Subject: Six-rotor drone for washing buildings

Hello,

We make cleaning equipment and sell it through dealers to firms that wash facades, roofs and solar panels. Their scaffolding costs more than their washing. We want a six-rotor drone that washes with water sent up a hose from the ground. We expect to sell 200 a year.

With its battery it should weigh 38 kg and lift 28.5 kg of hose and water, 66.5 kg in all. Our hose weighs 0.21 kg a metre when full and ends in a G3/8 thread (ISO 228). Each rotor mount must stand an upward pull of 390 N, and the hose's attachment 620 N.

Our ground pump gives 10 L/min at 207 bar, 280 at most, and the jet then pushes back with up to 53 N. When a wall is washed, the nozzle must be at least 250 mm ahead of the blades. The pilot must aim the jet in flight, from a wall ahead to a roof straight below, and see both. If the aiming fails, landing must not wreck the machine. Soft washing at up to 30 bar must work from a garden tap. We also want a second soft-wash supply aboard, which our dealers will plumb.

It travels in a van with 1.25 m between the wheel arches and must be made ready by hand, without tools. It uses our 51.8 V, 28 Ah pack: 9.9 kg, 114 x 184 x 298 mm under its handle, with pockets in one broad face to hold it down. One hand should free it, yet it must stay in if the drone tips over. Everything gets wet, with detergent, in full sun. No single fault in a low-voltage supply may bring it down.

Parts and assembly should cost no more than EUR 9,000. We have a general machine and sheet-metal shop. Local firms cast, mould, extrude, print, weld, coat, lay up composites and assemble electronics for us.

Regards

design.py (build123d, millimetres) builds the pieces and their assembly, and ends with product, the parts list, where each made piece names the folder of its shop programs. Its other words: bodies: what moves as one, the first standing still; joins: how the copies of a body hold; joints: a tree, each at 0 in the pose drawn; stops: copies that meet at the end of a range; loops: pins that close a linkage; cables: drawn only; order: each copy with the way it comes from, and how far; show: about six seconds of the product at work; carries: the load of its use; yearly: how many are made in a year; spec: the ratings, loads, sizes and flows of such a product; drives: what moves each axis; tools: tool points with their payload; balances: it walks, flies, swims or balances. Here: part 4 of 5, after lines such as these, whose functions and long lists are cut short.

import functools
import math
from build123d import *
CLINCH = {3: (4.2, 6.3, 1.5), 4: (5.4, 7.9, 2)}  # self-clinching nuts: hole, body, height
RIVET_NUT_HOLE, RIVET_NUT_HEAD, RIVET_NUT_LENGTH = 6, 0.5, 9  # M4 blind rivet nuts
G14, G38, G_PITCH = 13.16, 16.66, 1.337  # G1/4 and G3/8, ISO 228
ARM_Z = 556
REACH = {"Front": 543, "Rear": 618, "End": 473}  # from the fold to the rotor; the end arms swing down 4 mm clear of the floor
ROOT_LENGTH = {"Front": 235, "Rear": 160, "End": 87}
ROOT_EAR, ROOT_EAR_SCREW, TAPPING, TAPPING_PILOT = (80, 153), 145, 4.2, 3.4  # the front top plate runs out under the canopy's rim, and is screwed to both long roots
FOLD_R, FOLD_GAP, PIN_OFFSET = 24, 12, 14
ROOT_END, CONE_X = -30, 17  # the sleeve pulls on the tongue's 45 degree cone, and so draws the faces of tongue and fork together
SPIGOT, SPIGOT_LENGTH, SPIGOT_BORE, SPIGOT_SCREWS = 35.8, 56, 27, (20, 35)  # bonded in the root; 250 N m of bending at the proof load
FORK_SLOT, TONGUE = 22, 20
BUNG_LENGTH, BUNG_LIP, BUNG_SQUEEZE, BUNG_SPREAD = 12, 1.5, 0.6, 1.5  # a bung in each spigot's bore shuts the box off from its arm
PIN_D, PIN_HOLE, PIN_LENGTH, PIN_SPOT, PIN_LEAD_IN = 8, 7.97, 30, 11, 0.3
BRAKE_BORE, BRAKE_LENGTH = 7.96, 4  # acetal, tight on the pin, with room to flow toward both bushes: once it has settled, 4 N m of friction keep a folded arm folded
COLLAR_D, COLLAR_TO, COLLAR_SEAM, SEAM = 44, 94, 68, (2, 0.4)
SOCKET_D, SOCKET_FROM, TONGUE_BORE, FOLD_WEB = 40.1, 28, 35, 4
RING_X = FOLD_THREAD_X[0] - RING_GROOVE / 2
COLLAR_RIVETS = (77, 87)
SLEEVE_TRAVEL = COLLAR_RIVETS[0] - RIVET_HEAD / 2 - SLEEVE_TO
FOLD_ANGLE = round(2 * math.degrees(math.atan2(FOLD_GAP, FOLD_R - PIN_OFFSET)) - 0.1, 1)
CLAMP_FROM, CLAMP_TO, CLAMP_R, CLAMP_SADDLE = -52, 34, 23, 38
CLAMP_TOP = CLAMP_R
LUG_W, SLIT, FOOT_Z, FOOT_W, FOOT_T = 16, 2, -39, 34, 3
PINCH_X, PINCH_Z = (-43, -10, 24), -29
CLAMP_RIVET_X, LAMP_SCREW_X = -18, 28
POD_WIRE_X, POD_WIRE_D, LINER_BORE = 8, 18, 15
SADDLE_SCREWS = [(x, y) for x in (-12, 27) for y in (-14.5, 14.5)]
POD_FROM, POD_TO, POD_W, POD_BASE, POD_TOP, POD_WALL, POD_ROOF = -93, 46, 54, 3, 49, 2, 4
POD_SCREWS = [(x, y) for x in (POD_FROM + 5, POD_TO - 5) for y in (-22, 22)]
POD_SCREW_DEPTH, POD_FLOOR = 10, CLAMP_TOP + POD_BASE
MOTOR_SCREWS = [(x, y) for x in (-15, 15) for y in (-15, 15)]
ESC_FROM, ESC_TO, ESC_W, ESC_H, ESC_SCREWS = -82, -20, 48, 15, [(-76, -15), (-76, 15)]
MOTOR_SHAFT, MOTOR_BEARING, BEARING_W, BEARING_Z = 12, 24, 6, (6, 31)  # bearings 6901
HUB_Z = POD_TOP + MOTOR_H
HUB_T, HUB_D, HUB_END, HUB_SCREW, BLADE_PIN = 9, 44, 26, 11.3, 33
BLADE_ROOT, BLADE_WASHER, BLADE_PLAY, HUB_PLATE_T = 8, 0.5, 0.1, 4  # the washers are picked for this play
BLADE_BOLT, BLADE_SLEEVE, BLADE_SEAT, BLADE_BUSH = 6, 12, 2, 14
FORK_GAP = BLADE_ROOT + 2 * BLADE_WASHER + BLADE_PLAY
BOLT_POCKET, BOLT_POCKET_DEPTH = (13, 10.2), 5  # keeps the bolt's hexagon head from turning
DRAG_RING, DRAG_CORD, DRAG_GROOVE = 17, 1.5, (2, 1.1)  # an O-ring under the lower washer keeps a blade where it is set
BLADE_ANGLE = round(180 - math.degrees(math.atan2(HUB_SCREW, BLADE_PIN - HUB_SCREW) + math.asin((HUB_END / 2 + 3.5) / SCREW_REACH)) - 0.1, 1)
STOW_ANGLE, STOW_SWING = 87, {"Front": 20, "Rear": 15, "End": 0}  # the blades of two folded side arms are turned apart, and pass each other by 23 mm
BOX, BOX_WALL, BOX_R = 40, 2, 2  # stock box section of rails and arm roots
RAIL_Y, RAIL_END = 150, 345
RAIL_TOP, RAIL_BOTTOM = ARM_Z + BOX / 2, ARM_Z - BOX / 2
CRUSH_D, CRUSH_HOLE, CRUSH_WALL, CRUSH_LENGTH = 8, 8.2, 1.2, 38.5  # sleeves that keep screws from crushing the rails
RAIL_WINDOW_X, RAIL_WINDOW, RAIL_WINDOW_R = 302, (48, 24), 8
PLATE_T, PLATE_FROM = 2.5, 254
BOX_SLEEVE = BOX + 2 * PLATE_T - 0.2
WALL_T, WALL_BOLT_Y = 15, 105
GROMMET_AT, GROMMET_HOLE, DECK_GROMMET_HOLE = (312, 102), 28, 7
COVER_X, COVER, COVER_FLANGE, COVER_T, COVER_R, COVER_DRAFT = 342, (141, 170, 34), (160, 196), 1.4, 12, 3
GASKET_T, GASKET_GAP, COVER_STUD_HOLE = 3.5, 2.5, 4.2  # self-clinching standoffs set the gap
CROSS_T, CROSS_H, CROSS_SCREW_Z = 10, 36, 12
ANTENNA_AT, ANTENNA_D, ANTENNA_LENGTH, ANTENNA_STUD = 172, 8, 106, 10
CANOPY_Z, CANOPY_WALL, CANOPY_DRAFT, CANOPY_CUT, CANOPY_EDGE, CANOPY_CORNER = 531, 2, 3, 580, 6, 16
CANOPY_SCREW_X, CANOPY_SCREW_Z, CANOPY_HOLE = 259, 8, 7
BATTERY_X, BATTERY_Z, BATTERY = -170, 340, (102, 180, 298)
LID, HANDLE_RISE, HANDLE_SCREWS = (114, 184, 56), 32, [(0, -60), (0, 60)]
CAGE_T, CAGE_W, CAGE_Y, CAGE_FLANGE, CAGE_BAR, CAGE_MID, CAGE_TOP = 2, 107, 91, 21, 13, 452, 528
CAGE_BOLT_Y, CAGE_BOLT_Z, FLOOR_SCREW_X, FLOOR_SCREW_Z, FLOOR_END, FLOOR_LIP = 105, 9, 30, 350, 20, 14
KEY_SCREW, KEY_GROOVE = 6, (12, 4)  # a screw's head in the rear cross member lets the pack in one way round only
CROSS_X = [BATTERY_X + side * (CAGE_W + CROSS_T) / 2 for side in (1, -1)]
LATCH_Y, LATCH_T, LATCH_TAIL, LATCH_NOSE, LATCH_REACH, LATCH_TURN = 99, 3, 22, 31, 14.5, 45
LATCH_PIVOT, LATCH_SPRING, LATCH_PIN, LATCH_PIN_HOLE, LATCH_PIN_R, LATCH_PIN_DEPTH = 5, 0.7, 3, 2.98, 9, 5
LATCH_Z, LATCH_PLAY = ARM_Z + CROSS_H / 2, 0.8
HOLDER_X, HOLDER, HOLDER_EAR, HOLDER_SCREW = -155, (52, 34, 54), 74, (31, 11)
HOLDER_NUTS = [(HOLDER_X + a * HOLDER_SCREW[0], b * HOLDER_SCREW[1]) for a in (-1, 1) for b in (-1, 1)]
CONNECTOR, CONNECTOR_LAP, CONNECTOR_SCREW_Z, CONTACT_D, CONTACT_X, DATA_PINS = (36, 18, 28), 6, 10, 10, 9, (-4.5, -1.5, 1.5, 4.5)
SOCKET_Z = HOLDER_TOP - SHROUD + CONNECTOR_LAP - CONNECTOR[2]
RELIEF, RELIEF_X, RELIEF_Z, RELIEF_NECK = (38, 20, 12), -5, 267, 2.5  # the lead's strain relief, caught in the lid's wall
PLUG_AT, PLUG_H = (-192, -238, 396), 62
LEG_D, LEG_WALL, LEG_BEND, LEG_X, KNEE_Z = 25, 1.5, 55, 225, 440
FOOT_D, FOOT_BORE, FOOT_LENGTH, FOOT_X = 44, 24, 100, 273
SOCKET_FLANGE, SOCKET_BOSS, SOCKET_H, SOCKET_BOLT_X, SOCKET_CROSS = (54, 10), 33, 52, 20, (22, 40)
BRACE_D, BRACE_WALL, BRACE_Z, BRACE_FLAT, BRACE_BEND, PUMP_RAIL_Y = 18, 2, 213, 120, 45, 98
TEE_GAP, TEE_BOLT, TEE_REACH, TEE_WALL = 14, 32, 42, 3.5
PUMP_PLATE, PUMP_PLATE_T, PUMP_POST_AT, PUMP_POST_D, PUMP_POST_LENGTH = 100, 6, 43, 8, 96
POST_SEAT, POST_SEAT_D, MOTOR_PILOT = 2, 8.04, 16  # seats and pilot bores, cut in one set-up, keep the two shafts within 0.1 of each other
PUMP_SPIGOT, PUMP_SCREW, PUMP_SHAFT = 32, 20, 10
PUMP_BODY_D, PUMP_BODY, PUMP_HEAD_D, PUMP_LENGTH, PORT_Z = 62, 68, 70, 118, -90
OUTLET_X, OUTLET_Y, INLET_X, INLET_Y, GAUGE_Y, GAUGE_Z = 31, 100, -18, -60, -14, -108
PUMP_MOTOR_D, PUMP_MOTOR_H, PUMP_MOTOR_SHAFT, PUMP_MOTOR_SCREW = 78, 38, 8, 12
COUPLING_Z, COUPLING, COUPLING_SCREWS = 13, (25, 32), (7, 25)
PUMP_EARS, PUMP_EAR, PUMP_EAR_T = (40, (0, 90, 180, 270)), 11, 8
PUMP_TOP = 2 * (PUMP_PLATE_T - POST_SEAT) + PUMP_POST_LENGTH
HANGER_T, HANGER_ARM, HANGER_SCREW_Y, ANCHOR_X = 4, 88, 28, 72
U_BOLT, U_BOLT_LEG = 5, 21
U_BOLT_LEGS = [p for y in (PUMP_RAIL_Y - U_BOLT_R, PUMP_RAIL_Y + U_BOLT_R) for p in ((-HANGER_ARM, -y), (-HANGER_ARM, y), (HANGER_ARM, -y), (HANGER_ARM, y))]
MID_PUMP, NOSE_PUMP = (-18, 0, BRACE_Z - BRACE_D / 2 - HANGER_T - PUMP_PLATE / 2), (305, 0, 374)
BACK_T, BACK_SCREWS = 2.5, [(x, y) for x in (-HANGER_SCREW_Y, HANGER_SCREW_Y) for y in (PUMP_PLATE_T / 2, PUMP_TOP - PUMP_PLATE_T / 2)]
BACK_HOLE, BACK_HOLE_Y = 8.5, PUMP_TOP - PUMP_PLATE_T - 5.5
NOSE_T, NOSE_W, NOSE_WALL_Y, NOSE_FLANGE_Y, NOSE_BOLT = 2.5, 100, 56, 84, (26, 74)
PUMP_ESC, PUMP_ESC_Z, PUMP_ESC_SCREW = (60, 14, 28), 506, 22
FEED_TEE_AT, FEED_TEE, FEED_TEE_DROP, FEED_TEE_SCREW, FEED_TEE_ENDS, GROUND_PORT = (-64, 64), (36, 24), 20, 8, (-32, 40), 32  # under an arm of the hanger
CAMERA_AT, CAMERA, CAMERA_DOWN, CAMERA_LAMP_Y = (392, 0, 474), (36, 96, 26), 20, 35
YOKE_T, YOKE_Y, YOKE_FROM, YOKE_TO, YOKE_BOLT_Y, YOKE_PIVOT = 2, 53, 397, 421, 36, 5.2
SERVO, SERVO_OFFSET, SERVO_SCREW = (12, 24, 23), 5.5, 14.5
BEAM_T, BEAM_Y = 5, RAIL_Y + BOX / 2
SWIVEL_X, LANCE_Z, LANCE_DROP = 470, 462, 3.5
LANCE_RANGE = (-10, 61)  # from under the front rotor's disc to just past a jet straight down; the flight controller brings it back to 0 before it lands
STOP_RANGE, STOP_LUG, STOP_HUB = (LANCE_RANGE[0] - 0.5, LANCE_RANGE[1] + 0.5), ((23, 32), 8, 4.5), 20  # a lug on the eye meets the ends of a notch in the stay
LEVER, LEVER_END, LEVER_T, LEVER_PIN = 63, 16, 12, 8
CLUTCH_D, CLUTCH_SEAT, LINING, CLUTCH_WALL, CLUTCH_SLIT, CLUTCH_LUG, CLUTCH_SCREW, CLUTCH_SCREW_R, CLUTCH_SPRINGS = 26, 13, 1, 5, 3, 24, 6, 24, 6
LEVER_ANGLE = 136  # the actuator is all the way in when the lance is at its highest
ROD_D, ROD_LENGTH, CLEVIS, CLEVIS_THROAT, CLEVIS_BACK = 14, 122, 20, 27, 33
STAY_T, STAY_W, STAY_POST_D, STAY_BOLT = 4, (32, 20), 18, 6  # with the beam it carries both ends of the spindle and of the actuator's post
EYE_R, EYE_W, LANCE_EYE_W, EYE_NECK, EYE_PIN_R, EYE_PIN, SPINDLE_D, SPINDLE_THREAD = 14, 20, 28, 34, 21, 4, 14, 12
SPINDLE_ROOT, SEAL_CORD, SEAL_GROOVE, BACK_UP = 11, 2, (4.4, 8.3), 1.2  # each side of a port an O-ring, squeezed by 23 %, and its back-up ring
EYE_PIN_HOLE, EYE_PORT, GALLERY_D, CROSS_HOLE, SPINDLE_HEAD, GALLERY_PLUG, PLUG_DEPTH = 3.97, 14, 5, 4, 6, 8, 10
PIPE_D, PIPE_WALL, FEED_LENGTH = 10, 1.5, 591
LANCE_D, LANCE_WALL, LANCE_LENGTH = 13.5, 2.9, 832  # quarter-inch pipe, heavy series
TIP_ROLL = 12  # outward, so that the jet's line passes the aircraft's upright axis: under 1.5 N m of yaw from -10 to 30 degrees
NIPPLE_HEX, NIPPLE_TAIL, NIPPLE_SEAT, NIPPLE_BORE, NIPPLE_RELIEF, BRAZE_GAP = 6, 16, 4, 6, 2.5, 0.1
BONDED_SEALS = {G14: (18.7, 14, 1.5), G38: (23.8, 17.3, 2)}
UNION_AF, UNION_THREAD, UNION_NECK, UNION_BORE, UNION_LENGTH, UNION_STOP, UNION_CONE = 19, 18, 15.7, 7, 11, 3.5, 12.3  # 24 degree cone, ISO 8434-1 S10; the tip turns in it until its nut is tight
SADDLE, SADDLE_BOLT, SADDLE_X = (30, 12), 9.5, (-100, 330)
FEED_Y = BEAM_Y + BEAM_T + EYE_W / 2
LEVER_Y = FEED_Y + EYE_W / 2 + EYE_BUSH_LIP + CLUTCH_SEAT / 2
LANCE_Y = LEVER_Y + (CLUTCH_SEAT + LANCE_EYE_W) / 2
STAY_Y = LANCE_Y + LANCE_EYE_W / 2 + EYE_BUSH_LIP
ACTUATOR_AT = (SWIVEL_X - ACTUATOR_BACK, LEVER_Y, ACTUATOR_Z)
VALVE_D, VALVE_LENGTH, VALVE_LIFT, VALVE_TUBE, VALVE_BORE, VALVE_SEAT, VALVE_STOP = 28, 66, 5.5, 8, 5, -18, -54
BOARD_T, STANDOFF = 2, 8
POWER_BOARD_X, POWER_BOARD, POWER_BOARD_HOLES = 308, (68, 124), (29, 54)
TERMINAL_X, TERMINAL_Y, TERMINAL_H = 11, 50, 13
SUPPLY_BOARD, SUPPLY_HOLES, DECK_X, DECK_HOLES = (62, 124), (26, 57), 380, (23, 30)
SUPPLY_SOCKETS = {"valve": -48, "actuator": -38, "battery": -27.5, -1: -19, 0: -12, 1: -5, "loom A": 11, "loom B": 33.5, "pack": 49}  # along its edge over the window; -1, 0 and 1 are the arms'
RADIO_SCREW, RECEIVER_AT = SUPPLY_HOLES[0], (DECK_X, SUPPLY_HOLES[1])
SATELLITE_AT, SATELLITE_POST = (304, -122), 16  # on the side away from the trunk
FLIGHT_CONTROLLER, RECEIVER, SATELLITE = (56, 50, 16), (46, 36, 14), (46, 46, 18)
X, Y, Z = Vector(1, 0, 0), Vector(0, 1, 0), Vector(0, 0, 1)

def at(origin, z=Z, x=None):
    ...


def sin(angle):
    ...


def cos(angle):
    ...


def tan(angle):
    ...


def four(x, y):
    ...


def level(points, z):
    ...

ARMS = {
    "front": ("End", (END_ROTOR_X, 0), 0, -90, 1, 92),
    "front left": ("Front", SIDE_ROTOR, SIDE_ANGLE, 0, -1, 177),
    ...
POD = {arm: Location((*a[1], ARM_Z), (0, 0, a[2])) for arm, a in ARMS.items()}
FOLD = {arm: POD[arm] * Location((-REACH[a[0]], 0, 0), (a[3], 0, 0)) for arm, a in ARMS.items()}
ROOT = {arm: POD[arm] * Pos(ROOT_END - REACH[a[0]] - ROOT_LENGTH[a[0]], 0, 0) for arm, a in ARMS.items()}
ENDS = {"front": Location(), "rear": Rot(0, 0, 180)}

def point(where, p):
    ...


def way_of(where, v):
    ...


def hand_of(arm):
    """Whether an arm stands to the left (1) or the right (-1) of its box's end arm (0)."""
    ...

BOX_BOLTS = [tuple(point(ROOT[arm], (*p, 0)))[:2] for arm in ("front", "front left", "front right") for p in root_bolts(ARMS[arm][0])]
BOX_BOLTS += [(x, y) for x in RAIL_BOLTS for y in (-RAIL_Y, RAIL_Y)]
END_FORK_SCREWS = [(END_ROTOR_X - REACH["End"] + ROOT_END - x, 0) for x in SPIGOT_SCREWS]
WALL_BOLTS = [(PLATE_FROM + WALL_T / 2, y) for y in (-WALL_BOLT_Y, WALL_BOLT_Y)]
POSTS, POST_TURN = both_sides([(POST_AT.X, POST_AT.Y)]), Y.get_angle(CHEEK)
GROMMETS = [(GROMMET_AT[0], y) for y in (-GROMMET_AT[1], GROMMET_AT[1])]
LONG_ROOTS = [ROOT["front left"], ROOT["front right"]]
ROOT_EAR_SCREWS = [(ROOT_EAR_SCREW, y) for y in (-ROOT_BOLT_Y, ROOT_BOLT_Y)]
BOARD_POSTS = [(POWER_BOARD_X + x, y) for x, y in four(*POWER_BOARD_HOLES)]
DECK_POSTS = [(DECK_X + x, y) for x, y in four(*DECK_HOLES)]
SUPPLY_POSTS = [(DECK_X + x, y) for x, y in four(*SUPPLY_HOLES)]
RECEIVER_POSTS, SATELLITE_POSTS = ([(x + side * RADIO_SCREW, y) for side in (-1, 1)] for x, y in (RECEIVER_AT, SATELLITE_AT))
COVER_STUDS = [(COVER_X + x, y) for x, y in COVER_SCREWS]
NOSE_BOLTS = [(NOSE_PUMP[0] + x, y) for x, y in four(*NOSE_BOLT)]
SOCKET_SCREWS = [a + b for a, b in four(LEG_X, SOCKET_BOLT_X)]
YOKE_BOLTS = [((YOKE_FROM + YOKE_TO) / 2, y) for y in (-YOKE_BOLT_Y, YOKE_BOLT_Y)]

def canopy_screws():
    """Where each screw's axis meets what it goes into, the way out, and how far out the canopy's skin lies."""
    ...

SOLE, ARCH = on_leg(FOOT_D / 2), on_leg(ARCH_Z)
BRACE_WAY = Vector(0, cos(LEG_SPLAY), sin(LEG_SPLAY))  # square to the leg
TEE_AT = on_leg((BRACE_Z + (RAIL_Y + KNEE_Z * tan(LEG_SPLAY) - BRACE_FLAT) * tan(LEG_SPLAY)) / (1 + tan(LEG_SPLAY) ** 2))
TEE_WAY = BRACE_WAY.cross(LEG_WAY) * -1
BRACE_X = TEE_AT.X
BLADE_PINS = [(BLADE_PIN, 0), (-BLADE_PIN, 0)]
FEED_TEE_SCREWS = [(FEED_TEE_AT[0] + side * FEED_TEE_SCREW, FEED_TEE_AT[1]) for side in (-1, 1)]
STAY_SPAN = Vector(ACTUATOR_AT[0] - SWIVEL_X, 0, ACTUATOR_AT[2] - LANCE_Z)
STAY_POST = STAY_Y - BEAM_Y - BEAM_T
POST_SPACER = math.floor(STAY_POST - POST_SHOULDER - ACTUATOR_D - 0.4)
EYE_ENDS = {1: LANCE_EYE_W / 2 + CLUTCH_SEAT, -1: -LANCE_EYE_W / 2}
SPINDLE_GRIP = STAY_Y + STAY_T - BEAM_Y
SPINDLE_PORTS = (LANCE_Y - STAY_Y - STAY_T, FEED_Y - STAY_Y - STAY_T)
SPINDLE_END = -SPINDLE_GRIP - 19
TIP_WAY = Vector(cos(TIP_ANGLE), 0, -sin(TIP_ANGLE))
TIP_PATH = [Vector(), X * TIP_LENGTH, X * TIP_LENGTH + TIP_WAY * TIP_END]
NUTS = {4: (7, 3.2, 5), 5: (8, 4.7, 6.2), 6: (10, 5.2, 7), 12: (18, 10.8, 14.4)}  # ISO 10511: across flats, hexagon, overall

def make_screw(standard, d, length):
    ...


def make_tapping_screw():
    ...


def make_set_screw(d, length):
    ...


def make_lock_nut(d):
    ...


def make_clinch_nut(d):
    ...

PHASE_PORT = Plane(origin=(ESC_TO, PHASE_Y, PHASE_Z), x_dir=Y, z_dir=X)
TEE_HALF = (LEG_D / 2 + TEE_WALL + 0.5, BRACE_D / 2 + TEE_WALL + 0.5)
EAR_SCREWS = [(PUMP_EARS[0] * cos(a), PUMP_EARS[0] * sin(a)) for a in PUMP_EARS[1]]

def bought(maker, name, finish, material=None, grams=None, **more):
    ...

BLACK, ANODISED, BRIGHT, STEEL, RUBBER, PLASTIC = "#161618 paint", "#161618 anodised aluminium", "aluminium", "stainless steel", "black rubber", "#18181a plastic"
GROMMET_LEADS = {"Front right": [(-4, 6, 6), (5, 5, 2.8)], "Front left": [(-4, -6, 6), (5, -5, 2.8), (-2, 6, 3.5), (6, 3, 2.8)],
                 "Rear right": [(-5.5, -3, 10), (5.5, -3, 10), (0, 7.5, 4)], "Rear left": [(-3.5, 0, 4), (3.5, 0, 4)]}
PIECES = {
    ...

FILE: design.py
    **{f"Clinch nut M{d}": bought(functools.partial(make_clinch_nut, d), f"CLINCH M{d}", STEEL) for d in CLINCH},
    "Set screw M4x8": bought(lambda: make_set_screw(4, 8), "ISO4026 M4x8", STEEL),
    "Tapping screw": bought(make_tapping_screw, f"TAPPING {TAPPING}x9.5", STEEL),
    **{f"Lock nut M{d}": bought(functools.partial(make_lock_nut, d), f"ISO10511 M{d}", STEEL) for d in NUTS},
}


# ---------------------------------------------------------------- where each copy stands, and how it goes in
copies, bodies = {}, {"frame": []}
joins, joints, loops, stops, drives, order = [], [], [], [], [], []


def place(piece, where, body="frame"):
    copies.setdefault(piece, []).append(where)
    bodies.setdefault(body, []).append(f"{piece}-{len(copies[piece])}")
    return bodies[body][-1]


def put(steps, names, way=None, travel=60, **more):
    names = [names] if isinstance(names, str) else names
    steps.append({"put": names, **({"from": [round(v, 6) for v in way], "travel": travel} if way is not None else {}), **more})
    return names[0] if len(names) == 1 else names


def fit(steps, piece, where, way=None, travel=60, body="frame", **more):
    return put(steps, place(piece, where, body), way, travel, **more)


def fit_group(steps, name, group, way, travel, **more):
    steps.append({"group": name, "steps": group})
    put(steps, "@" + name, way, travel, **more)


def fit_row(steps, piece, where, points, out, travel, body="frame"):
    """Copies of a round piece at points of a frame; they come in against out."""
    names = [place(piece, where * at(p, out), body) for p in points]
    put(steps, names, way_of(where, out), travel)
    return names


def screws(steps, d, length, where, points, out, body="frame", standard="ISO7380", travel=None):
    piece = f"{'Button' if standard == 'ISO7380' else 'Cap'} screw M{d}x{length}"
    PIECES.setdefault(piece, bought(functools.partial(make_screw, standard, d, length), f"{standard} M{d}x{length}", STEEL))
    return fit_row(steps, piece, where, points, out, travel or length + 2, body)


def bolts(steps, d, length, where, points, out, grip, standard="ISO7380"):
    screws(steps, d, length, where, points, out, standard=standard)
    fit_row(steps, f"Lock nut M{d}", where, [Vector(p) - out * grip for p in points], -out, length - grip + 2)


def rail_screws(where, points, out):
    seats = [Vector(p) + out * (CRUSH_LENGTH + BOX_WALL - BOX) for p in points]
    fit_row(order, "Crush sleeve", where, seats, out, BOX + 2)
    screws(order, 5, 50, where, seats, out)


def join(how, name, *others):
    joins.extend([name, other, how] for other in others)


def joint(name, kind, on, where, axis=Z, **more):
    joints.append({"name": name, "type": kind, "on": on, "moves": name, "at": list(where.position), "axis": [round(v, 6) for v in way_of(where, axis)], **more})


def drive(name, fixed, moving, rated, peak, speed):
    drives.append({"joint": name, "by": [fixed, moving], "rated": rated, "peak": peak, "speed": speed})


HERE = Location()
DECK, BELLY = RAIL_TOP + PLATE_T, RAIL_BOTTOM - PLATE_T
forks = {}


def build_ladder():
    """The rails, the cross members and the battery cage between them. The rails' screws are tightened once both floors are on."""
    outside = RAIL_Y + BOX / 2
    ends = lambda side: [(x, side * outside, ARM_Z + z) for x in CROSS_X for z in (-CROSS_SCREW_Z, CROSS_SCREW_Z)]
    rails = [fit(order, "Left rail", Pos(0, RAIL_Y, ARM_Z))]
    members, rear = [at((x + side * CROSS_T / 2, 0, ARM_Z), X * -side, Y) for x, side in zip(CROSS_X, (1, -1))], []
    front = fit(order, "Cross member", members[0], -Y)
    join("press", front, *fit_row(order, "Latch pin", HERE, [(CROSS_X[0], side * (LATCH_Y - LATCH_PIN_R), LATCH_Z - LATCH_PIN_DEPTH) for side in (1, -1)], Z, 10))
    fit(rear, "Cross member", members[1])
    screws(rear, KEY_SCREW, 10, members[1], [(0, 0, CROSS_T)], Z, standard="ISO4762")
    fit_group(order, "keyed cross member", rear, -Y, 60)
    rail_screws(HERE, ends(1), Y)
    rails += [fit(order, "Right rail", Pos(0, -RAIL_Y, ARM_Z), -Y)]
    rail_screws(HERE, ends(-1), -Y)
    for rail, side in zip(rails, (1, -1)):
        places = four(CANOPY_SCREW_X, CANOPY_SCREW_Z) + (HOLDER_NUTS if side < 0 else [])
        join("stake", rail, *fit_row(order, "Rivet nut M4", HERE, [(x, side * outside, ARM_Z + z) for x, z in places], Y * side, 12))
        windows = [at((x, side * (outside - BOX), ARM_Z), Y * side, X) for x in (-RAIL_WINDOW_X, RAIL_WINDOW_X)]
        join("snap", rail, *put(order, [place("Window grommet", window) for window in windows], Y * -side, 10))
    cage = []
    fit(cage, "Cage floor", Pos(BATTERY_X, 0, BATTERY_Z))
    for turned in (0, 180):
        where, side = Location((BATTERY_X, 0, 0), (0, 0, turned)) * Pos(0, CAGE_Y, 0), []
        sheet = fit(side, "Cage side", where)
        points = [Vector(x, 0, FLOOR_SCREW_Z) for x in (-FLOOR_SCREW_X, FLOOR_SCREW_X)]
        join("press", sheet, *fit_row(side, "Clinch nut M4", where, points, -Y, 5))
        fit_group(cage, f"cage side {turned // 180 + 1}", side, Z, 40)
        screws(cage, 4, 6, where, [p + Y * 2 * CAGE_T for p in points], Y)
    fit_group(order, "battery cage", cage, -Z, 60)
    for x, side in zip(CROSS_X, (1, -1)):
        bolts(order, 4, 20, HERE, [(x + side * CROSS_T / 2, y, ARM_Z + z) for y, z in four(CAGE_BOLT_Y, CAGE_BOLT_Z)], X * side, CROSS_T + CAGE_T)


def build_root(steps, arm):
    kind, root = ARMS[arm][0], []
    box = fit(root, f"{kind} root", ROOT[arm])
    if kind == "Front":
        join("stake", box, *fit_row(root, "Rivet nut M6", ROOT[arm], [(ANTENNA_AT, 0, -BOX / 2)], -Z, 15))
    fork, out = [], way_of(POD[arm], X)
    forks[arm] = fit(fork, "Fold fork", FOLD[arm])
    bung = ROOT[arm] * Location((ROOT_LENGTH[kind] - SPIGOT_LENGTH, 0, 0), (180 if hand_of(arm) < 0 else 0, 0, 0))
    join("press", forks[arm], fit(fork, "Root bung", bung, -out, BUNG_LENGTH + 5))  # round the arm's leads
    fit_group(root, f"{arm} fork", fork, out, SPIGOT_LENGTH + 5)
    join("glue", box, forks[arm])  # epoxy takes up the spigot's play
    if kind != "End":
        for side in (-1, 1):
            screws(root, 4, 8, FOLD[arm], [(ROOT_END - x, side * BOX / 2, 0) for x in SPIGOT_SCREWS], Y * side)
    fit_group(steps, f"{arm} root", root, Z, 60)


def build_floor(end):
    """A bottom plate with the dowels that place everything in its box, and the distribution board."""
    where, floor = ENDS[end], []
    plate = fit(floor, "Bottom plate" if end == "front" else "Rear bottom plate", where * Pos(0, 0, BELLY))
    if end == "front":
        join("press", plate, *fit_row(floor, "Clinch nut M4", where, level(NOSE_BOLTS + YOKE_BOLTS, RAIL_BOTTOM), Z, 5))
    join("press", plate, *fit_row(floor, "Clinch nut M3", where, level(BOARD_POSTS, BELLY), -Z, 5))
    join("press", plate, *put(floor, [place("Box sleeve", where * Pos(x, y, BELLY)) for x, y in BOX_BOLTS + WALL_BOLTS], -Z, BOX_SLEEVE + 2))
    sides = ("right", "left") if end == "front" else ("left", "right")
    join("snap", plate, *put(floor, [place(f"{end.title()} {side} grommet", where * Pos(x, y, BELLY)) for side, (x, y) in zip(sides, GROMMETS)], Z, 10))
    put(floor, [place("Box post", where * Location((x, y, ARM_Z), (0, 0, math.copysign(POST_TURN, y)))) for x, y in POSTS], Z, 10)
    screws(floor, 4, 10, where, level(POSTS, BELLY), -Z)
    fit_row(floor, "Standoff", where, level(BOARD_POSTS, RAIL_BOTTOM), Z, 8)
    fit(floor, "Distribution board", where * Pos(POWER_BOARD_X, 0, RAIL_BOTTOM + STANDOFF), Z, 50)
    screws(floor, 3, 6, where, level(BOARD_POSTS, RAIL_BOTTOM + STANDOFF + BOARD_T), Z)
    fit_group(order, f"{end} floor", floor, -Z, 60)
    return plate


def build_deck(end):
    """A top plate, the electronics on it, and their cover."""
    where, deck, front = ENDS[end], [], end == "front"
    top = fit(deck, "Top plate" if front else "Rear top plate", where * Pos(0, 0, RAIL_TOP))
    join("press", top, *fit_row(deck, "Clinch nut M3", where, level(DECK_POSTS + RECEIVER_POSTS + SATELLITE_POSTS if front else SUPPLY_POSTS, RAIL_TOP), -Z, 5))
    join("press", top, *put(deck, [place("Cover stud", where * Pos(x, y, RAIL_TOP)) for x, y in COVER_STUDS], -Z, 8))
    if front:
        join("snap", top, fit(deck, "Deck grommet", Pos(*SATELLITE_AT, RAIL_TOP), Z, 10))
    fit_group(order, f"{end} deck", deck, Z, 20)
    fit_row(order, "Flanged screw M5x55", where, level(BOX_BOLTS + WALL_BOLTS, DECK), Z, 57)
    fit_row(order, "Flanged nut M5", where, level(BOX_BOLTS + WALL_BOLTS, BELLY), -Z, 12)
    screws(order, 4, 10, where, level(POSTS + END_FORK_SCREWS, DECK), Z)
    screws(order, 4, 10, where, level(END_FORK_SCREWS, BELLY), -Z)
    for root in LONG_ROOTS if front else ():
        fit_row(order, "Tapping screw", root, level(ROOT_EAR_SCREWS, DECK - ARM_Z), Z, 12)
    units = [("Flight controller", (DECK_X, 0), "Damper", DECK_POSTS, STANDOFF), ("Receiver", RECEIVER_AT, "Standoff", RECEIVER_POSTS, STANDOFF),
             ("Satellite receiver", SATELLITE_AT, "Satellite post", SATELLITE_POSTS, SATELLITE_POST)] if front else [("Supply board", (DECK_X, 0), "Standoff", SUPPLY_POSTS, STANDOFF)]
    for unit, middle, post, points, height in units:
        fit_row(order, post, where, level(points, DECK), Z, 8)
        fit(order, unit, where * Pos(*middle, DECK + height), Z, 30)
        screws(order, 3, 6, where, level(points, DECK + height + BOARD_T), Z)
    fit(order, "Cover gasket", where * Pos(COVER_X, 0, DECK), Z, 40)
    fit(order, "Deck cover", where * Pos(COVER_X, 0, DECK + GASKET_GAP), Z, 40)
    screws(order, 3, 6, where, level(COVER_STUDS, DECK + GASKET_GAP + COVER_T), Z)
    return top


def build_box(end):
    """An end box: two plates with the rails, three arm roots and a distribution board between them. Polyurethane sealant beds every wall and root"""
    where, plate = ENDS[end], build_floor(end)
    fit(order, "Box wall", where * Location((PLATE_FROM + WALL_T / 2, 0, ARM_Z), (0, 0, 90)), Z)
    for arm in (end, f"{end} left", f"{end} right"):
        build_root(order, arm)
    walls = put(order, [place(piece, where * Location((0, 0, ARM_Z), (over, 0, 0))) for piece in ("Rail cap", "Corner wall") for over in (0, 180)], Z, 50)
    for face in (plate, build_deck(end)):
        join("glue", face, *walls)


def build_skids():
    for turned in (0, 180):
        where, skid = Rot(0, 0, turned), []
        put(order, [place("Leg socket", where * Pos(x, RAIL_Y, RAIL_BOTTOM)) for x in (-LEG_X, LEG_X)], -Z, 20)
        rail_screws(where, [(x, RAIL_Y, RAIL_TOP) for x in SOCKET_SCREWS], Z)
        loop = fit(skid, "Skid", where)
        join("press", loop, *put(skid, [place("Foot", where * at((x, SOLE.Y, SOLE.Z), X)) for x in (-FOOT_X, FOOT_X)], along=loop))
        fit_group(order, f"skid {turned // 180 + 1}", skid, -Z, SOCKET_H + 5)
    cross = lambda y: [(x, y, RAIL_BOTTOM - z) for x in (-LEG_X, LEG_X) for z in SOCKET_CROSS]
    screws(order, 5, 40, HERE, cross(-BEAM_Y), -Y)
    fit(order, "Lance beam", at((0, BEAM_Y + BEAM_T, 0), -Y, X), Y, 10)
    screws(order, 5, 45, HERE, cross(BEAM_Y + BEAM_T), Y)
    ladder = []
    first = fit(ladder, "Cross tube", Pos(BRACE_X, 0, 0))
    rails = put(ladder, [place("Pump rail", Pos(0, y, BRACE_Z)) for y in (-PUMP_RAIL_Y, PUMP_RAIL_Y)] , -X, 20)
    second = fit(ladder, "Cross tube", Location((-BRACE_X, 0, 0), (0, 0, 180)), -X, 20)
    for brace in (first, second):
        join("weld", brace, *rails)  # TIG
    fit_group(order, "pump ladder", ladder, -Z, 260)
    for a, b in four(1, 1):
        out, inward = Vector(a * TEE_WAY.X, b * TEE_WAY.Y, TEE_WAY.Z), Vector(0, -b * BRACE_WAY.Y, -BRACE_WAY.Z)
        tee = at((a * TEE_AT.X, b * TEE_AT.Y, TEE_AT.Z), inward.cross(out), inward)
        fit(order, "Tee half", tee, out, 20)
        fit(order, "Tee half", tee * Rot(180, 0, 0), -out, 20)
        for x, high, length in zip((0, TEE_BOLT), TEE_HALF, (40, 35)):
            bolts(order, 4, length, tee, [(x, high, 0)], Y, 2 * high)


def build_pump(name, where, cage):
    """A pump, its coupling and its motor in a cage of two plates and four posts."""
    steps, pump, up, corners = [], [], way_of(where, Z), four(PUMP_POST_AT, PUMP_POST_AT)
    fit(steps, "Pump plate", cage)
    fit_row(steps, "Pump post", where, level(corners, PUMP_PLATE_T - POST_SEAT), Z, 10)
    screws(steps, 4, 12, where, level(corners, 0), -Z)
    put(pump, [place("Pump body", where), place("Nose pump head" if name == "nose pump" else "Pump head", where), place("Pump shaft", where, name)])
    screws(pump, 4, 14, where, level(EAR_SCREWS, PUMP_EAR_T - PUMP_BODY), Z, standard="ISO4762", travel=70)
    fit_group(steps, f"{name} unit", pump, -up, 40)
    screws(steps, 5, 16, where, level(four(PUMP_SCREW, PUMP_SCREW), PUMP_PLATE_T), Z)
    fit(steps, "Coupling", where * Pos(0, 0, COUPLING_Z), up, 30, name)
    motor, seat = [], where * at((0, 0, PUMP_TOP - PUMP_PLATE_T), -Z, X)
    fit(motor, "Pump motor plate", cage * at((0, 0, PUMP_TOP), -Z, -X))
    stator, bell = put(motor, [place("Pump motor stator", seat), place("Pump motor bell", seat, name)], -up, 10)
    screws(motor, 4, 12, where, level(four(PUMP_MOTOR_SCREW, PUMP_MOTOR_SCREW), PUMP_TOP), Z)
    fit_group(steps, f"{name} motor", motor, up, 80)
    fit_row(steps, "Set screw M4x8", where, [(shaft / 2 + 7.5, 0, COUPLING_Z + z) for shaft, z in zip((PUMP_SHAFT, PUMP_MOTOR_SHAFT), COUPLING_SCREWS)], X, 12, name)
    joint(name, "hinge", "frame", where)
    drive(name, stator, bell, 2, 3.5, 16800)
    return steps


def hose_end(steps, where):
    join("crimp", *put(steps, [place(piece, where) for piece in ("Hose end", "Hose ferrule")], way_of(where, Z), 16))


MID, NOSE = at(MID_PUMP, X, Y), Pos(NOSE_PUMP)
HANGER = Pos(MID_PUMP[0] + PUMP_TOP / 2, 0, MID_PUMP[2] + PUMP_PLATE / 2)
GAUGE_PORT = at((46, GAUGE_Y, GAUGE_Z), X, Y)
OUTLET = at((OUTLET_X, OUTLET_Y, PORT_Z), Y)
FEED_TEE_ON = HANGER * Pos(*FEED_TEE_AT, -FEED_TEE_DROP)
TEE_OUTLET, TEE_INLET = (FEED_TEE_ON * at((x, 0, 0), X * x) for x in FEED_TEE_ENDS)


def build_pumps():
    corners = four(PUMP_POST_AT, PUMP_POST_AT)
    mid = build_pump("mid pump", MID, MID)
    screws(mid, 4, 12, MID, level(corners, PUMP_TOP), Z)
    fit(mid, "Port plug", MID * GAUGE_PORT, Y, 12)
    fit(mid, "Pump hanger", HANGER, Z, 10)
    screws(mid, 3, 12, HANGER, level(four(PUMP_TOP / 2 - PUMP_PLATE_T / 2, HANGER_SCREW_Y), HANGER_T), Z)
    fit(mid, "Hose anchor", HANGER * Pos(ANCHOR_X, 0, 0), -Z, 16)
    fit(mid, "Lock nut M6", HANGER * Pos(ANCHOR_X, 0, HANGER_T), Z, 12)
    fit(mid, "Feed tee", FEED_TEE_ON, -Z, 10)
    screws(mid, 4, 12, HANGER, level(FEED_TEE_SCREWS, HANGER_T), Z)
    fit_group(order, "mid pump", mid, -Z, 120)
    put(order, [place("U-bolt", Pos(HANGER.position.X + x, y, BRACE_Z)) for x, y in four(HANGER_ARM, PUMP_RAIL_Y)], Z, 35)
    fit_row(order, f"Lock nut M{U_BOLT}", HANGER, level(U_BOLT_LEGS, 0), -Z, 10)
    for port in (MID * OUTLET, TEE_INLET, TEE_OUTLET):
        hose_end(order, port)
    nose = build_pump("nose pump", NOSE, NOSE * Rot(0, 0, 90))
    back = NOSE * at((-PUMP_PLATE / 2, 0, 0), -X, -Y)
    cover = []
    join("snap", fit(cover, "Cage back", back), fit(cover, "Lead grommet", back * Pos(0, BACK_HOLE_Y, 0), -X, 10))
    fit_group(nose, "cage back", cover, -X, 10)
    screws(nose, 3, 10, back, level(BACK_SCREWS, BACK_T), Z)
    fit(nose, "Port plug", NOSE * GAUGE_PORT, X, 12)  # a gauge here would hide the camera's view straight down
    fit(nose, "Nose bracket", NOSE * Pos(0, 0, PUMP_TOP), Z, 10)
    screws(nose, 4, 16, NOSE, level(corners, PUMP_TOP + NOSE_T), Z)
    for side in (-1, 1):
        fit(nose, "Pump controller", at((NOSE_PUMP[0], side * NOSE_WALL_Y, PUMP_ESC_Z), Y * -side, X), Z, 50)
        screws(nose, 3, 8, HERE, [(NOSE_PUMP[0] + x, side * (NOSE_WALL_Y + NOSE_T), PUMP_ESC_Z) for x in (-PUMP_ESC_SCREW, PUMP_ESC_SCREW)], Y * side)
    fit_group(order, "nose pump", nose, -Z, 20, path=[[0, 0, -15], [250, 0, 0]])
    screws(order, 4, 8, HERE, level(NOSE_BOLTS, BELLY - NOSE_T), -Z, travel=150)


CAMERA_PIVOT = Location(CAMERA_AT, (0, CAMERA_DOWN, 0))


def build_camera():
    steps, (x, _, z) = [], CAMERA_AT
    fit(order, "Camera yoke", HERE, -Z, 20)
    screws(order, 4, 8, HERE, level(YOKE_BOLTS, BELLY - YOKE_T), -Z)
    parts = [place("Camera", CAMERA_PIVOT, "camera"), *[place("Camera glass", CAMERA_PIVOT * at((20, y, 0), X), "camera") for y in (-CAMERA_LAMP_Y, 0, CAMERA_LAMP_Y)]]
    put(order, parts, X, 60)
    case, output = put(order, [place("Camera servo", Pos(CAMERA_AT)), place("Servo output", CAMERA_PIVOT, "camera")], Y, 15)
    join("press", parts[0], output)  # a spline
    screws(order, 2, 4, HERE, [(x, YOKE_Y + YOKE_T + 2, z + SERVO_OFFSET + s * SERVO_SCREW) for s in (-1, 1)], Y, standard="ISO4762")
    fit(order, "Camera pivot", at((x, -YOKE_Y - 2.3, z), -Y), -Y, 12, "camera")
    joint("camera", "hinge", "frame", CAMERA_PIVOT, Y, range=[-25 - CAMERA_DOWN, 90 - CAMERA_DOWN])
    drive("camera", case, output, 0.15, 0.4, 300)


FEED = at((SWIVEL_X, FEED_Y, LANCE_Z), -Y, -X)
LANCE = Location((SWIVEL_X, LANCE_Y, LANCE_Z), (0, LANCE_DROP, 0))
SWING = LANCE * at((0, 0, 0), -Y, X)
PORT_GAP, LANCE_GAP = (BONDED_SEALS[size][2] + NIPPLE_SEAT for size in (G14, G38))  # from a port's face to the end of its pipe
VALVE_AT = at((SWIVEL_X - EYE_NECK - 2 * PORT_GAP - FEED_LENGTH, FEED_Y, LANCE_Z), X, Y)
VALVE_INLET = VALVE_AT * at((0, 0, -VALVE_LENGTH - 14), -Z)
UNION_AT = EYE_NECK + LANCE_GAP + LANCE_LENGTH + NIPPLE_SEAT
TIP = LANCE * Location((UNION_AT + UNION_STOP, 0, 0), (TIP_ROLL, 0, 0))
COUPLER_AT = TIP * at(TIP_PATH[-1] + TIP_WAY * PORT_GAP, TIP_WAY, Y)
LEVER_ON = SWING * Location((0, 0, LANCE_Y - LEVER_Y), (0, 0, LEVER_ANGLE))
CLEVIS_AT = point(LEVER_ON, (LEVER, 0, 0))
PUSH = (CLEVIS_AT - Vector(ACTUATOR_AT)).normalized()
ACTUATOR_ON = at(ACTUATOR_AT, Y, PUSH)


def actuator_stroke(angle):
    lever = LEVER_ANGLE - LANCE_DROP - angle
    return math.hypot(LEVER * cos(lever) - STAY_SPAN.X, LEVER * sin(lever) - STAY_SPAN.Z) - (CLEVIS_AT - Vector(ACTUATOR_AT)).length

def braze(steps, pipe, fitting, where, end, out, body):
    join("solder", pipe, fit(steps, fitting, where * at(end + out * NIPPLE_SEAT, -out, Z if abs(out.Z) < 0.01 else Y), way_of(where, out), 16, body))


def build_feed():
    feed, pipe, where = [], [], at((SWIVEL_X - EYE_NECK - PORT_GAP, FEED_Y, LANCE_Z), Z, -X)
    eye = fit(feed, "Feed eye", FEED)
    join("press", eye, fit(feed, "Clocking pin", FEED * Pos(0, EYE_PIN_R, -EYE_W / 2), -Y, 26))
    name = fit(pipe, "Feed pipe", where)
    braze(pipe, name, "Pipe nipple", where, Vector(), -X, "frame")
    braze(pipe, name, "Pipe nipple", where, X * FEED_LENGTH, X, "frame")
    fit(feed, "Bonded seal", where * at(-X * NIPPLE_SEAT, -X), -X, 10)
    fit_group(feed, "feed pipe", pipe, -X, 14)
    fit(feed, "Bonded seal", where * at(X * (FEED_LENGTH + NIPPLE_SEAT), X), -X, 14)
    body, poppet = put(feed, [place("Valve body", VALVE_AT), place("Valve poppet", VALVE_AT, "valve")], -X, 14)
    hose_end(feed, VALVE_INLET)
    joint("valve", "slide", "frame", VALVE_AT, -Z, range=[0, VALVE_LIFT])
    drive("valve", body, poppet, 30, 60, 2.5)
    put(order, [place("Pipe saddle", at((x, FEED_Y, LANCE_Z), X, Z)) for x in SADDLE_X], Y, 15)
    fit_group(order, "feed line", feed, Y, 80, path=[[0, 20, 0], [0, 0, -20], [0, 120, 0]])
    put(order, [place("Pipe saddle", at((x, FEED_Y, LANCE_Z), -X, Z)) for x in SADDLE_X], Y, 15)
    screws(order, 4, 25, HERE, [(x, FEED_Y + EYE_W / 2, LANCE_Z + s * SADDLE_BOLT) for x in SADDLE_X for s in (-1, 1)], Y)


def build_breakaway(steps, eye):
    """The pinch screw is tightened until a spring balance at the nozzle shows the slip torque."""
    collar, body, lug = [], "lance lever", lambda y: [(-CLUTCH_SCREW_R, y, 0)]
    lever = fit(collar, "Lance lever", LEVER_ON, body=body)
    lining = fit(collar, "Clutch lining", LEVER_ON, -Y, 20, body)
    join("glue", lever, lining)
    fit_group(steps, "lance lever", collar, -Y, 20)
    fit_row(steps, "Disc springs", LEVER_ON, lug(-CLUTCH_LUG / 2), -Y, 10, body)
    screws(steps, CLUTCH_SCREW, 40, LEVER_ON, lug(-CLUTCH_LUG / 2 - CLUTCH_SPRINGS), -Y, body, "ISO4762")
    fit_row(steps, f"Lock nut M{CLUTCH_SCREW}", LEVER_ON, lug(CLUTCH_LUG / 2), Y, 12, body)
    joint("lance", "hinge", "frame", LANCE, Y, range=list(LANCE_RANGE), moves=body)
    joint("breakaway", "hinge", body, LANCE, Y, range=[a - LANCE_RANGE[1] for a in STOP_RANGE], after={"lance": LANCE_RANGE[1]}, holds_by=[lining, eye], moves="lance")
    stops.extend({"joint": "breakaway", "at": a - LANCE_RANGE[1], "between": [eye, "Lance stay-1"]} for a in STOP_RANGE)


def build_lance():
    lance, pipe, tip, ahead, where = [], [], [], way_of(LANCE, X), LANCE * Pos(EYE_NECK + LANCE_GAP, 0, 0)
    eye = fit(lance, "Lance eye", SWING, body="lance")
    for side, z in EYE_ENDS.items():
        join("press", eye, *fit_row(lance, "Swivel bush", SWING, [(0, 0, z)], Z * side, 10, "lance"))
    build_breakaway(lance, eye)
    name = fit(pipe, "Lance tube", where, body="lance")
    braze(pipe, name, "Lance nipple", where, Vector(), -X, "lance")
    braze(pipe, name, "Lance union", where, X * LANCE_LENGTH, X, "lance")
    fit(lance, "Lance seal", where * at(-X * NIPPLE_SEAT, -X), ahead, 10, "lance")
    fit_group(lance, "lance tube", pipe, ahead, 16)
    name, mouth = fit(tip, "Lance tip", TIP, body="lance"), LANCE * at((UNION_AT + UNION_LENGTH, 0, 0), X, Z)
    braze(tip, name, "Pipe nipple", TIP, TIP_PATH[-1], TIP_WAY, "lance")
    fit(tip, "Union nut", mouth, -ahead, 20, "lance")
    join("crimp", name, fit(tip, "Cutting ring", mouth, -ahead, 20, "lance"))
    fit_group(lance, "lance tip", tip, ahead, 12)  # it is turned to its mark, and then the nut is tightened
    fit(lance, "Bonded seal", TIP * at(TIP_PATH[-1] + TIP_WAY * NIPPLE_SEAT, TIP_WAY), way_of(COUPLER_AT, Z), 14, "lance")
    put(lance, [place(piece, COUPLER_AT, "lance") for piece in ("Coupler", "Nozzle")], way_of(COUPLER_AT, Z), 14)
    fit_group(order, "lance", lance, Y, 50, path=[[0, 10, 0], [60, 0, 0], [0, 0, -60]])


def build_swivel():
    """The actuator, the stay and the spindle."""
    ram, spindle, post, clevis = [], [], at((ACTUATOR_AT[0], BEAM_Y + BEAM_T, ACTUATOR_AT[2]), Y), at(CLEVIS_AT, Y, PUSH)
    fit(ram, "Actuator post", post)
    body, rod_end = put(ram, [place("Actuator body", ACTUATOR_ON, "actuator"), place("Actuator rod", clevis, "actuator rod")], Y, STAY_POST)
    fit(ram, "Post spacer", post * Pos(0, 0, STAY_POST - POST_SPACER), Y, 25)
    fit_group(order, "actuator", ram, Y, 60, path=[list(PUSH * -45), [0, 60, 0]])
    fit(order, "Clevis pin", clevis * Pos(0, 0, CLEVIS / 2 - 0.1), Y, 35, "actuator rod")
    fit(order, "Lock nut M6", clevis * at((0, 0, -CLEVIS / 2 - 0.1), -Z), -Y, 12, "actuator rod")
    fit(order, "Lance stay", at((SWIVEL_X, STAY_Y, LANCE_Z), Y, STAY_SPAN), Y, 10)
    bolts(order, STAY_BOLT, 80, post, [(0, 0, STAY_POST + STAY_T)], Z, SPINDLE_GRIP, "ISO4762")
    head = at((SWIVEL_X, STAY_Y + STAY_T, LANCE_Z), Y, Z)
    fit(spindle, "Swivel spindle", head)
    fit(spindle, "Plug seal", head * Pos(0, 0, SPINDLE_HEAD), Y, 5)
    screws(spindle, GALLERY_PLUG, 8, head, [(0, 0, SPINDLE_HEAD + 1)], Z)
    for piece, reach in (("Back-up ring", SEAL_GROOVE[1] - BACK_UP / 2), ("Swivel O-ring", (sum(SEAL_GROOVE) - BACK_UP) / 2)):
        fit_row(spindle, piece, head, [(0, 0, z + side * reach) for z in SPINDLE_PORTS for side in (-1, 1)], -Z, -SPINDLE_END)
    fit_group(order, "spindle", spindle, Y, 5 - SPINDLE_END)
    fit(order, "Spindle washer", at((SWIVEL_X, BEAM_Y, LANCE_Z), -Y), -Y, 22)
    fit(order, f"Lock nut M{SPINDLE_THREAD}", at((SWIVEL_X, BEAM_Y - 2.5, LANCE_Z), -Y), -Y, 20)  # set to a light drag
    joint("actuator", "hinge", "frame", ACTUATOR_ON, range=[-5, 5])
    joint("actuator rod", "slide", "actuator", clevis, X, range=[round(actuator_stroke(angle), 1) for angle in LANCE_RANGE])
    loops.append({"between": ["actuator rod", "lance lever"], "at": list(CLEVIS_AT), "axis": list(Y)})
    drive("lance", body, rod_end, 41, 54, 4.5)  # 1000 N, 1300 N for seconds, on the lever's shortest arm; 5 mm a second on its longest


def stowed(arm):
    """To stow an arm: turn the hub across it, lay both blades back along it, run the sleeve off, and swing it. A rear side arm goes in before the front one."""
    kind, (_, y), heading, _, _, angle = ARMS[arm]
    hub = heading + 90 + STOW_SWING[kind] * math.copysign(1, y) - angle
    moves = {f"{arm} rotor": (hub + 180) % 360 - 180, f"{arm} blade 1": STOW_ANGLE, f"{arm} blade 2": -STOW_ANGLE, f"{arm} lock.slide": SLEEVE_TRAVEL}
    behind = arm.replace("front", "rear")
    return {**stowed(behind), f"{behind} arm": FOLD_ANGLE, **moves} if kind == "Front" else moves


def build_arm(arm):
    kind, _, _, _, spin, angle = ARMS[arm]
    fold, pod, body, lock, rotor = FOLD[arm], POD[arm], f"{arm} arm", f"{arm} lock", f"{arm} rotor"
    out, pin_way, hinge = way_of(pod, X), way_of(fold, Z), fold * Pos(0, PIN_OFFSET, 0)

    knuckle_steps = []
    o_ring = fit(order, "Sleeve O-ring", fold * at((RING_X, 0, 0), X), out, 45)
    tongue = fit(knuckle_steps, "Fold tongue", fold, body=body)
    brake = fit(knuckle_steps, "Fold brake", hinge * Pos(0, 0, BRAKE_LENGTH / 2), pin_way, 25, body)
    bushes = [fit_row(knuckle_steps, "Fold bush", hinge, [(0, 0, side * TONGUE / 2)], Z * side, 22, body)[0] for side in (-1, 1)]
    join("press", tongue, brake, *bushes)
    fit_group(order, f"{arm} tongue", knuckle_steps, out, 30)
    pin = fit(order, "Fold pin", hinge * Pos(0, 0, -PIN_LENGTH / 2), pin_way, 45)
    join("press", forks[arm], pin)
    sleeve = fit(order, "Lock sleeve", fold, out, 130, lock)
    arm_tube = fit(order, f"{kind} arm tube", pod * Pos(SOCKET_FROM - REACH[kind], 0, 0), out, 75, body)
    join("glue", tongue, arm_tube)
    for side in (-1, 1):
        rivets = fit_row(order, "Collar rivet", fold, [(x, side * COLLAR_D / 2, 0) for x in COLLAR_RIVETS], Y * side, 10, body)
        join("stake", tongue, *rivets)

    steps, cap, floor = [], [], POD_FLOOR
    clamp = fit(steps, "Motor clamp", pod, body=body)
    base = fit(steps, "Pod base", pod, Z, 10, body)
    screws(steps, 4, 10, pod, level(SADDLE_SCREWS, floor), Z, body)
    join("press", base, fit(steps, "Pod liner", pod * Pos(POD_WIRE_X, 0, floor), Z, 10, body))
    controller = fit(steps, "Speed controller", pod, Z, 20, body)
    screws(steps, 3, 8, pod, level(ESC_SCREWS, CLAMP_TOP), -Z, body)
    join("press", controller, fit(steps, "Phase plug", pod * Location(PHASE_PORT), out, 10, body))  # while the housing is held beside the base, on the motor's leads
    join("press", fit(cap, "Pod housing", pod, body=body), fit(cap, "Phase seal", pod, -Z, 30, body))
    seat, spun = pod * Pos(0, 0, POD_TOP), Location((*ARMS[arm][1], ARM_Z), (0, 0, angle))
    motor = [place("Motor stator", seat, body), place("Motor bell", spun * Pos(0, 0, POD_TOP), rotor), place("Motor winding", seat, body), *[place("Motor bearing", seat * Pos(0, 0, z), body) for z in BEARING_Z]]
    put(cap, motor, Z, 10)
    screws(cap, 4, 10, pod, level(MOTOR_SCREWS, POD_TOP - POD_ROOF), -Z, body)
    fit_group(steps, f"{arm} motor", cap, Z, 30)
    screws(steps, 4, 25, pod, level(POD_SCREWS, CLAMP_TOP), -Z, body)
    join("glue", *put(steps, [place(piece, pod, body) for piece in ("Lamp body", "Lamp lens")], out, 20))
    for side in (-1, 1):
        screws(steps, 3, 8, pod, [(LAMP_SCREW_X, side * CLAMP_R, 0)], Y * side, body)
    fit_group(order, f"{arm} pod", steps, out, 150)
    screws(order, 4, 16, pod, [(x, LUG_W / 2, PINCH_Z) for x in PINCH_X], Y, body)
    join("clamp", clamp, arm_tube)
    for side in (-1, 1):
        join("stake", clamp, *fit_row(order, "Clamp rivet", pod, [(CLAMP_RIVET_X, side * CLAMP_R, 0)], Y * side, 12, body))

    z, hub, names = HUB_Z + HUB_T, [], [f"{arm} blade {k}" for k in (1, 2)]
    fit(hub, "Prop hub", spun * Pos(0, 0, HUB_Z), body=rotor)
    put(hub, [place("Blade bolt", spun * at((*p, HUB_Z + BOLT_POCKET_DEPTH), -Z, X), rotor) for p in BLADE_PINS], -Z, 32)
    fit_group(order, f"{arm} hub", hub, Z, 10)
    screws(order, 4, 16, spun, level(four(HUB_SCREW, HUB_SCREW), z), Z, rotor, "ISO4762")
    fit_row(order, "Blade sleeve", spun, level(BLADE_PINS, z - BLADE_SEAT), Z, 30, rotor)
    fit_row(order, "Blade O-ring", spun, level(BLADE_PINS, z + (BLADE_PLAY - DRAG_GROOVE[1]) / 2), Z, 30, rotor)
    washers = fit_row(order, "Blade washer", spun, level(BLADE_PINS, z + BLADE_PLAY), Z, 30, rotor)
    roots, blades = [spun * Rot(0, 0, a) * Pos(BLADE_PIN, 0, z + (FORK_GAP + BLADE_PLAY) / 2) for a in (0, 180)], []
    for name, root in zip(names, roots):
        steps = []
        blades.append(fit(steps, "Anticlockwise blade" if spin > 0 else "Clockwise blade", root, body=name))
        join("glue", blades[-1], fit(steps, "Blade bush", root * Pos(0, 0, -BLADE_ROOT / 2), Z, 10, name))
        fit_group(order, name, steps, Z, 30)
    z += FORK_GAP
    fit_row(order, "Blade washer", spun, level(BLADE_PINS, z - BLADE_WASHER), Z, 20, rotor)
    fit(order, "Hub plate", spun * at((0, 0, z + HUB_PLATE_T), -Z, X), Z, 20, rotor)
    fit_row(order, f"Lock nut M{BLADE_BOLT}", spun, level(BLADE_PINS, z + HUB_PLATE_T), Z, 12, rotor)

    joint(body, "hinge", "frame", hinge, range=[0, FOLD_ANGLE], after=stowed(arm), holds_by=[pin, brake])
    stops.extend({"joint": body, "at": a, "between": [tongue, forks[arm]]} for a in (0, FOLD_ANGLE))
    # The greased sleeve is captive on the arm, where it turns and slides; over the last nine turns it runs on the fork's thread
    joint(lock, "turn-slide", body, fold, X, range=[0, SLEEVE_TRAVEL], holds_by=[o_ring, sleeve])
    stops.extend({"joint": f"{lock}.slide", "at": x, "between": [sleeve, stop]} for x, stop in ((0, tongue), (SLEEVE_TRAVEL, rivets[0])))
    joint(rotor, "hinge", body, pod)
    drive(rotor, motor[0], motor[1], 4.5, 10, 27000)
    for name, root, blade, washer in zip(names, roots, blades, washers):
        joint(name, "hinge", rotor, root, range=[-BLADE_ANGLE, BLADE_ANGLE], holds_by=[washer, blade])


def build_covers():
    put(order, [place("Antenna", ROOT[arm] * Pos(ANTENNA_AT, 0, -BOX / 2 - RIVET_NUT_HEAD)) for arm in ("front left", "front right")], -Z, 12)
    for end, where in ENDS.items():
        steps = []
        canopy = fit(steps, "Canopy", where)
        for start, out, skin in canopy_screws():
            lean = out * cos(CANOPY_DRAFT) + Z * sin(CANOPY_DRAFT)
            join("snap", canopy, *fit_row(steps, "Short canopy grommet" if skin < 4.5 else "Canopy grommet", where, [start + out * (skin - CANOPY_WALL)], lean, 10))
        fit_group(order, f"{end} canopy", steps, Z, 130)
        for start, out, skin in canopy_screws():
            screws(order, 4, 16, where, [start + out * (skin + 1.3)], out)


HOLDER_AT = Pos(HOLDER_X, -RAIL_Y - BOX / 2 - RIVET_NUT_HEAD, ARM_Z)
SOCKET_AT = HOLDER_AT * Pos(0, -HOLDER[1] / 2, SOCKET_Z)
OUTLET_AT = Pos(BATTERY_X + RELIEF_X, -LID[1] / 2, BATTERY_Z + RELIEF_Z)


def build_latches():
    """Each goes on open, over its stop pin, and is then turned shut."""
    for name, side, pin in (("left latch", 1, "Latch pin-1"), ("right latch", -1, "Latch pin-2")):
        seat = Pos(CROSS_X[0], side * LATCH_Y, LATCH_Z)
        where = seat * at((0, 0, LATCH_T / 2), Z * -side, Y * -side)
        latch = fit(order, "Battery latch", where, Z, 10, name, turn={"at": list(seat.position), "axis": list(Z * side), "angle": LATCH_TURN}, path=[[0, 0, LATCH_T + 0.5], [30, 0, 0]])
        spring = fit(order, "Latch spring", seat * Pos(0, 0, LATCH_T + 0.1), Z, 10)
        fit(order, "Latch pivot", seat * Pos(0, 0, LATCH_T + LATCH_SPRING), Z, 12)
        joint(name, "hinge", "frame", where, -Z, range=[0, LATCH_TURN], holds_by=[spring, latch])
        stops.extend({"joint": name, "at": a, "between": [latch, pin]} for a in (0, LATCH_TURN))


def build_supply():
    fit(order, "Socket holder", HOLDER_AT, -Y, 10)
    screws(order, 4, 12, HOLDER_AT, [(x, -4, z) for x, z in four(*HOLDER_SCREW)], -Y)
    fit(order, "Battery socket", SOCKET_AT, Z, 60)
    screws(order, 3, 16, HOLDER_AT, [(0, -HOLDER[1], SOCKET_Z + CONNECTOR_SCREW_Z)], -Y)
    where = Pos(BATTERY_X, 0, BATTERY_Z)
    steps = []
    pack = put(steps, [place("Battery", where), place("Battery handle", where), place("Battery outlet", OUTLET_AT)])
    screws(steps, 4, 8, where, level(HANDLE_SCREWS, BATTERY[2] - 2), Z, travel=50)
    fit_group(order, "battery", steps, Z, 260)
    join("rests", pack[0], "Cage floor-1")
    build_latches()
    fit(order, "Battery plug", Pos(PLUG_AT), -Y, 60, "plug")
    joint("plug", "ball", "frame", Pos(PLUG_AT) * Pos(0, 0, PLUG_H), slack=True, range=[-20, 20])


build_ladder()
for end_box in ENDS:
    build_box(end_box)
build_skids()
build_pumps()
build_camera()
build_feed()
build_lance()
build_swivel()
for each_arm in ARMS:
    build_arm(each_arm)
build_covers()
build_supply()


# ---------------------------------------------------------------- cables
cables = []
# Supply rails
#   51.8 V (58.8 charged) from the battery, 180 A in hover at the full take-off mass and 650 A for seconds: plug (the isolator; 350 A, 700 A for 5 s), socket, 25 mm2 silicone pair,
#   M8 terminals of 350 A on the rear distribution board; a 16 mm2 silicone pair in the left rail takes half of it on to the front board
#     six rotors, 27 A each in hover and 105 A peak: two 6 mm bullet plugs, one male and one female, 12 AWG pair in the arm, speed controller, three phases on a keyed plug; each controller also feeds its lamp with 12 V
#     two pump motors, 15 A each and 17.4 at most: 25 A fuse and XT60 on the front board, twin lead to its controller in the nose bracket, three-core lead to the motor
#     the supply board, 1.3 A: 5 A fuse and XT30 on the rear board; the converter of 5 V A, 0.4 A: 2 A fuse on the front board. These fuses break 1500 A and more. The rotors have no fuse, as on any such aircraft; the pack has its own protection board
#   5 V A and 5 V B, 3 A each, from a converter on the front board, by its own plug and lead, and one on the supply board, through loom B, to the flight controller's two supply inputs; either one alone carries
#     flight controller 1 A, receiver 1 A and satellite receiver 0.2 A; 5 V B also feeds the camera's servo, 0.6 A, through a fuse of its own
#   12 V 3.3 A from a third converter, through a fuse each: spray valve 0.8 A by the board's MOSFET; lance actuator 1.5 A at most; camera 0.7 A, in loom B
# Signals: the flight controller sends a pulse to each speed controller (the rear three through loom A and the supply board), to the servo and to the actuator's driver, and a level to the valve's MOSFET,
# whose pull-down shuts the valve when that is lost. The handset's disarm switch stops all motors.
# The actuator's driver sends its position back through loom A; when that is lost or doesn't follow the pulse, the flight controller backs the aircraft away as it lands.
# The pack sends its current, charge, cell voltages and temperature by CAN through the plug's data pins and loom B, and a divider on the supply board sends the bus voltage through loom A:
# the flight controller warns at 30 % of charge or 3.6 V a cell, and levels the lance and lands by itself at 15 % or 3.5 V.
# The compass stands on the right, 170 mm and more from the trunk; the leads make under 10 uT there in hover.
# Every plug of an arm passes its 15 mm liner. Each arm's leads lie in two loose turns in its tube, 43 mm of slack for the 33 that the fold draws, and cross the fold in a braided sleeve.
# Lugs, cable ties and the plugs on the leads are not drawn
# Water
#   A pump on the ground makes the pressure, 207 bar and 280 at most, and has the relief valve and the gauge; the 1.1 mm nozzle then passes 10 L/min. Its hose hangs from the anchor and plugs,
#   lying level, into the feed tee's quick coupler, which comes in the box and is not drawn. From there: pressure hose, valve, feed pipe, swivel, lance, nozzle, all for 400 bar.
#   The pumps aboard are for soft washing, at up to 30 bar from a tap's hose or the optional tank, and run only when one is coupled. The mid pump feeds the tee, whose check valve keeps the ground
#   pressure out of it; the nose pump is delivered without hoses.
RED, BLACK_LEAD, GREY = "red rubber", "black rubber", "grey rubber"
BOARD_TOP, DECK_TOP = RAIL_BOTTOM + STANDOFF + BOARD_T, DECK + STANDOFF + BOARD_T
PLUG_Z, LUG_Z, SOCKETS_Z = BOARD_TOP + 7, BOARD_TOP + TERMINAL_H + 4, DECK_TOP + 3.5
SUPPLY_EDGE, CONTROLLER_FACE = DECK_X - SUPPLY_BOARD[0] / 2, DECK_X - FLIGHT_CONTROLLER[0] / 2
DROP_X, LOOM_X, LOOM_Z, RAIL_LANE = 339, 331, (567, 561.5), RAIL_Y - 10  # where the thin leads go down through the window, and where the looms run
SLACK_R, SLACK_PITCH, SLACK_FROM = 11.5, 110, 145


def cable(d, finish, *points):
    """Points are (place, way) on the frame, or (place, way, body)."""
    cables.append({"d": d, "finish": finish, "through": [[p[2] if len(p) > 2 else "frame", [round(v, 2) for v in p[0]], [round(v, 4) for v in Vector(p[1]).normalized()]] for p in points]})


def on(where, p, way, body="frame"):
    return point(where, p), way_of(where, way), body


def inside(where, corners):
    return [point(where, corner) for corner in corners]


def laid(d, corners, body="frame"):
    """Points along corners that are rounded to three diameters' radius."""
    corners = [Vector(corner) for corner in corners]
    ways = [(b - a).normalized() for a, b in zip(corners, corners[1:])]
    points = [(corners[0], ways[0], body)]
    for corner, u, v in zip(corners[1:], ways, ways[1:]):
        back = 3 * d * tan(u.get_angle(v) / 2)
        points += [(corner - u * back, u, body), (corner + v * back, v, body)]
    return points + [(corners[-1], ways[-1], body)]


def lay(d, finish, *corners):
    cable(d, finish, *laid(d, corners))


def through_floor(side, k):
    """Where a lead passes its grommet, in its box's own frame."""
    x, y, _ = GROMMET_LEADS[side][k]
    return GROMMET_AT[0] + x, y + GROMMET_AT[1] * (1 if side in ("Front left", "Rear right") else -1)


def from_supply(socket, x):
    return [(SUPPLY_EDGE, SUPPLY_SOCKETS[socket], SOCKETS_Z), (x, SUPPLY_SOCKETS[socket], SOCKETS_Z)]


def from_controller(y, x=DROP_X, z=SOCKETS_Z):
    return [(CONTROLLER_FACE, y, z), (x, y, z)]
